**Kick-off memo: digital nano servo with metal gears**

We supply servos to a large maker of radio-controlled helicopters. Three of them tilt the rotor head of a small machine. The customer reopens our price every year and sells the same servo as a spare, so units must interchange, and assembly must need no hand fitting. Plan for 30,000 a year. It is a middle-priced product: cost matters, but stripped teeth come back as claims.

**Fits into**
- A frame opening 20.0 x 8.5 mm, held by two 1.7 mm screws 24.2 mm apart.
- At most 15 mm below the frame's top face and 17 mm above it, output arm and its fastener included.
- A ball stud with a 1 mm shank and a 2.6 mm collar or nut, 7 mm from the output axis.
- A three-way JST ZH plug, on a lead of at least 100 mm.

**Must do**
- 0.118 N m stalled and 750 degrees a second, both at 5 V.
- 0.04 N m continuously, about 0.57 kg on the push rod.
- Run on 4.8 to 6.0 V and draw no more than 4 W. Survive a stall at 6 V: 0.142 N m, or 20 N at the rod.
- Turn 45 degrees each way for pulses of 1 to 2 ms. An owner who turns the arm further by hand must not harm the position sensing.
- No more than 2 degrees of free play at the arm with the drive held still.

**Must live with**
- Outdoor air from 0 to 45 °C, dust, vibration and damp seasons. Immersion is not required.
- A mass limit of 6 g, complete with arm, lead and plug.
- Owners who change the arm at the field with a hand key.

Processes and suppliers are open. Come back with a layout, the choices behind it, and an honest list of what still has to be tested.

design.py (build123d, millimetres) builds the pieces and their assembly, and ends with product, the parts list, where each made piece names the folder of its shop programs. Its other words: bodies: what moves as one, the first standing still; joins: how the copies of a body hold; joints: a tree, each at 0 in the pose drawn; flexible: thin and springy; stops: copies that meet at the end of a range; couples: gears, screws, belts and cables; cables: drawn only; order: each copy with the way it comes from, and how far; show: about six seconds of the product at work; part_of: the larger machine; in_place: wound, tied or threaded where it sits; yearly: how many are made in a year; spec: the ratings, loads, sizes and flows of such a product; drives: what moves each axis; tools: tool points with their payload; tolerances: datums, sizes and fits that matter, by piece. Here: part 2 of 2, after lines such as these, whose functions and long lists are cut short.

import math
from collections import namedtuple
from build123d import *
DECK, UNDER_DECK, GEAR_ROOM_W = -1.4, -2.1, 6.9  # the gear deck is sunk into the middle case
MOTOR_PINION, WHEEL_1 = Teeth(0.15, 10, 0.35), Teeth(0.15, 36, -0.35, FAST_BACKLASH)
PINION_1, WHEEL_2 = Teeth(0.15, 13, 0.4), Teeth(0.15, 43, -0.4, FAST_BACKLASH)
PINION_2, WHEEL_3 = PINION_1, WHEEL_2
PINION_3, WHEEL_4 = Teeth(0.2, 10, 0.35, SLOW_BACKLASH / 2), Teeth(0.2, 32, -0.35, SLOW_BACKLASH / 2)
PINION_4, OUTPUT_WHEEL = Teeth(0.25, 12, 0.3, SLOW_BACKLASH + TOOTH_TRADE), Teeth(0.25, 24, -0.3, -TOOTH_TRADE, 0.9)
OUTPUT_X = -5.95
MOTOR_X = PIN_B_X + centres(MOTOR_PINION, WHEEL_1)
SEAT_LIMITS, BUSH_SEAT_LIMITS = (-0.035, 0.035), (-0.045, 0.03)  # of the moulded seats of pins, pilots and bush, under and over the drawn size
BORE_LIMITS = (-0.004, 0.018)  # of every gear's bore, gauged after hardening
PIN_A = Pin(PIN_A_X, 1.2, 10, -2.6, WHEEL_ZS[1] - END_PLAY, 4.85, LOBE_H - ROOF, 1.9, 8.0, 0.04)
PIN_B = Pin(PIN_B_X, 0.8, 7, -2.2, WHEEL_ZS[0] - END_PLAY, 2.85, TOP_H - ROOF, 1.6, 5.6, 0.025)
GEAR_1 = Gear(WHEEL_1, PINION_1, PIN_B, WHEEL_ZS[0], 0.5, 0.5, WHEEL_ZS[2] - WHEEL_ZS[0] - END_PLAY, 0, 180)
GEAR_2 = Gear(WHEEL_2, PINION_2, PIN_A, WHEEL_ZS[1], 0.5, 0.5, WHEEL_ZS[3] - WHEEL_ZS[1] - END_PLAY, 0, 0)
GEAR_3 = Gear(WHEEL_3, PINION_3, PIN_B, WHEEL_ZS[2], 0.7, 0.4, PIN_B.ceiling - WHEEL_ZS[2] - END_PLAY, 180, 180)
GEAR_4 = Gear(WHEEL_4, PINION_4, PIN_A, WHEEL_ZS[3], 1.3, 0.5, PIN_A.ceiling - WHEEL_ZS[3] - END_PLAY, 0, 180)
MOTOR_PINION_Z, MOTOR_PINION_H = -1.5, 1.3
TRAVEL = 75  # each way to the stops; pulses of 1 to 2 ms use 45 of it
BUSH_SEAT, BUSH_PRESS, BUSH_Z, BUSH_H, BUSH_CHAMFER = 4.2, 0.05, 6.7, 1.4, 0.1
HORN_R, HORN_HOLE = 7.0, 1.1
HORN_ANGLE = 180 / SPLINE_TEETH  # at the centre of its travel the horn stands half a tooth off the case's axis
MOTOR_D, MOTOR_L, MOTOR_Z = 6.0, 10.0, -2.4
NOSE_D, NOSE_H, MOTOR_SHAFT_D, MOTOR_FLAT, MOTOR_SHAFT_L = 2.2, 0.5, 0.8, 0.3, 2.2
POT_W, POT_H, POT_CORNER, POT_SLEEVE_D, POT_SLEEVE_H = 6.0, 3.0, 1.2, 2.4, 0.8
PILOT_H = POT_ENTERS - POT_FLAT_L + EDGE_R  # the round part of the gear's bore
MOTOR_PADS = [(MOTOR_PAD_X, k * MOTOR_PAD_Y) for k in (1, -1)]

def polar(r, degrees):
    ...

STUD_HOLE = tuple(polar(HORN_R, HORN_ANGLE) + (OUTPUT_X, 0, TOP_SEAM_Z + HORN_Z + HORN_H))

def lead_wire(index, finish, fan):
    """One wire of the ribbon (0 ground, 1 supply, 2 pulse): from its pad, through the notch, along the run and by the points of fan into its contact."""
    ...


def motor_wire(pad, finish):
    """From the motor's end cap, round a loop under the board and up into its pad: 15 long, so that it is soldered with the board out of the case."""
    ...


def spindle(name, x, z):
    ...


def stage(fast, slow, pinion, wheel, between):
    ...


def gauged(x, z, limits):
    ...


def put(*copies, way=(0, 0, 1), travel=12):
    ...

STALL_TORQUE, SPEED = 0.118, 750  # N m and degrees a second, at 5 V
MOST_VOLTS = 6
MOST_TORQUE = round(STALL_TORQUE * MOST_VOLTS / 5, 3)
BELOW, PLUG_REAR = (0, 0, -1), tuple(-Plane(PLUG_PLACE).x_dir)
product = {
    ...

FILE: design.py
    "joins": [
        ["Motor pinion-1", "Motor rotor-1", "glue"],
        ["Bush-1", "Top case-1", "press"],
        *[[part, "Middle case-1", "press"] for part in ("Long gear pin-1", "Short gear pin-1", "Top case-1", "Bottom cover-1")],
        *[[pin, "Top case-1", "press"] for pin in ("Long gear pin-1", "Short gear pin-1")],
        ["Output gear-1", "Potentiometer shaft-1", "glue"],  # removable retaining compound: the sensor has no backlash
        ["Motor-1", "Middle case-1", "glue"],
        ["Potentiometer-1", "Middle case-1", "glue"],
        ["Insulating film-1", "Motor-1", "glue"],
        ["Board-1", "Potentiometer-1", "solder"],
        ["Lead stop-1", "Board-1", "glue"],
        *[[film, part, "glue"] for film, part in (("Grey label-1", "Middle case-1"), ("Grey label-1", "Bottom cover-1"), ("Black label-1", "Middle case-1"))],
        *[["Band-1", part, "glue"] for part in ("Top case-1", "Bottom cover-1", "Grey label-1", "Black label-1")],
        *[[f"Plug contact-{k}", "Plug-1", "snap"] for k in (1, 2, 3)],
    ],
    "joints": [
        {**spindle("output", OUTPUT_X, BUSH_Z + BUSH_H / 2), "range": [-TRAVEL, TRAVEL]},
        spindle("fourth gear", GEAR_4.pin.x, GEAR_4.z + GEAR_4.height / 2),
        spindle("third gear", GEAR_3.pin.x, GEAR_3.z + GEAR_3.height / 2),
        spindle("second gear", GEAR_2.pin.x, GEAR_2.z + GEAR_2.height / 2),
        spindle("first gear", GEAR_1.pin.x, GEAR_1.z + GEAR_1.height / 2),
        spindle("rotor", MOTOR_X, MOTOR_Z),
    ],
    "stops": [{"joint": "output", "at": end, "between": ["Output gear-1", "Top case-1"]} for end in (-TRAVEL, TRAVEL)],
    "couples": [
        stage("fourth gear", "output", PINION_4, OUTPUT_WHEEL, ["Fourth gear-1", "Output gear-1"]),
        stage("third gear", "fourth gear", PINION_3, WHEEL_4, ["Third gear-1", "Fourth gear-1"]),
        stage("second gear", "third gear", PINION_2, WHEEL_3, ["Second gear-1", "Third gear-1"]),
        stage("first gear", "second gear", PINION_1, WHEEL_2, ["First gear-1", "Second gear-1"]),
        stage("rotor", "first gear", MOTOR_PINION, WHEEL_1, ["Motor pinion-1", "First gear-1"]),
    ],
    # On 5 V, less bridge, lead and its own friction, the motor gives 0.71 mN m: x 252 x 0.66 efficiency = 0.118 N m stalled. 32000 rpm / 252 = 760 degrees a second.
    # A third of that for good takes 0.19 A. Chopped at 200 kHz, the winding's 25 uH smooth it: 0.43 W in air of 45 C, and 55 K over it at 130 K/W.
    # The controller's firmware closes the loop, and throttles the current when the winding reaches 125 C; it is taken as loaded
    "drives": [{"joint": "output", "by": ["Motor-1", "Motor rotor-1"], "rated": 0.04, "peak": STALL_TORQUE, "speed": SPEED, "brake": False}],
    "tools": [{"on": "Horn-1", "at": list(STUD_HOLE), "payload_kg": 0.57}],  # the working load on the push rod; stalled it is 1.7 kg
    # Rail 4.8 to 6 V, 0.67 A at most: from the flight controller by the plug (1 A) and the red and black wires (30 AWG) to J1; it feeds the bridge U3 and the regulator U2.
    # Rail 3.3 V, 8 mA: from U2, for the controller U1, the bridge's logic and the potentiometer.
    # Motor: on the outputs of U3 (1.8 A, with dead time, overcurrent and thermal shut-off), by J2 and its red and blue wires.
    # Potentiometer: its three legs stand in the board, the wiper on U1's converter.
    # Command pulse: orange wire to J1, through R1 to U1's capture input. There is no brake or stop button: without supply the drive is dead.
    "cables": [
        lead_wire(0, "black plastic", [(-17.4, -24.6, 1.9), (-13.2, -25.1, 2.0)]),
        lead_wire(1, "#c81e28 plastic", [(-18.4, -24.0, 0.8), (-14.6, -23.5, 1.9)]),
        lead_wire(2, "#f06423 plastic", [(-17.2, -25.4, 0.6), (-13.4, -26.1, 1.0)]),
        motor_wire(MOTOR_PADS[0], "red plastic"),
        motor_wire(MOTOR_PADS[1], "blue plastic"),
    ],
    "order": [
        {"put": ["Middle case-1"]},
        {"group": "motor", "steps": [{"put": ["Motor-1", "Motor rotor-1"]}, put("Motor pinion-1", travel=4), put("Insulating film-1", way=(-1, 0, 0), travel=4)]},
        put("@motor", way=BELOW, travel=14),
        put("Potentiometer-1", "Potentiometer shaft-1", way=BELOW, travel=18),
        # lead and motor wires are soldered while the board lies beside the case; it then goes in over the wires, and up onto the potentiometer's legs
        {"group": "board", "steps": [{"put": ["Board-1"]}, {"put": ["Lead stop-1"], "in_place": "poured"}]},
        {"put": ["@board"], "path": [[0, 0, -1.2], [0, -10, 0]]},
        put("Bottom cover-1", way=BELOW, travel=8),  # it slides on over the lead, whose free end has no contacts yet
        put("Long gear pin-1", "Short gear pin-1"),
        put("First gear-1"),
        put("Second gear-1"),
        put("Third gear-1"),
        put("Fourth gear-1"),
        put("Output gear-1"),  # with the potentiometer at its centre; the compound cures while the gear lies on its rest, and then the train is greased
        {"group": "top", "steps": [{"put": ["Top case-1"]}, put("Bush-1", way=BELOW, travel=10)]},
        put("@top", travel=14),
        put("Grey label-1", way=(0, -1, 0), travel=6),
        put("Black label-1", way=(0, 1, 0), travel=6),
        {"put": ["Band-1"], "in_place": "wound"},
        put("Horn-1", travel=6),
        put("Washer-1", travel=6),
        put("Horn screw-1", travel=8),  # 0.05 N m
        {"group": "plug", "steps": [{"put": ["Plug-1"]}, put("Plug contact-1", "Plug contact-2", "Plug contact-3", way=PLUG_REAR, travel=6)]},
        put("@plug", travel=6),
    ],
    "show": [
        {"move": {"output": 45}, "seconds": 0.8},
        {"move": {"output": -45}, "seconds": 1.2},
        {"move": {"output": 70}, "seconds": 1.4},
        {"move": {"output": -70}, "seconds": 1.6},
        {"move": {"output": 0}, "seconds": 1.0},
    ],
    "tolerances": {
        "Middle case": {"features": [*[gauged(pin.x, (pin.foot + pin.floor) / 2, SEAT_LIMITS) for pin in (PIN_A, PIN_B)],
                                     gauged(MOTOR_X, MOTOR_Z + NOSE_H, SEAT_LIMITS), gauged(OUTPUT_X, UNDER_DECK + POT_SLEEVE_H / 2, SEAT_LIMITS)]},
        "Top case": {"features": [*[gauged(pin.x, pin.roof, SEAT_LIMITS) for pin in (PIN_A, PIN_B)], gauged(OUTPUT_X, BUSH_Z + BUSH_H / 2, BUSH_SEAT_LIMITS)]},
        **{name: {"features": [gauged(0, length / 2, BORE_LIMITS)]}
           for name, length in (("Motor pinion", MOTOR_PINION_H), ("First gear", GEAR_1.height), ("Second gear", GEAR_2.height),
                                ("Third gear", GEAR_3.height), ("Fourth gear", GEAR_4.height), ("Output gear", PILOT_H))},
    },
    "spec": {
        "grams": 4.5,
        "volts": MOST_VOLTS,
        "watts": 4,
        "loads": [{"joint": "output", "newton_metres": MOST_TORQUE},
                  {"on": "Horn-1", "newtons": round(1000 * MOST_TORQUE / HORN_R), "way": list(polar(1, HORN_ANGLE + 90)), "at": list(STUD_HOLE)}],
    },
}
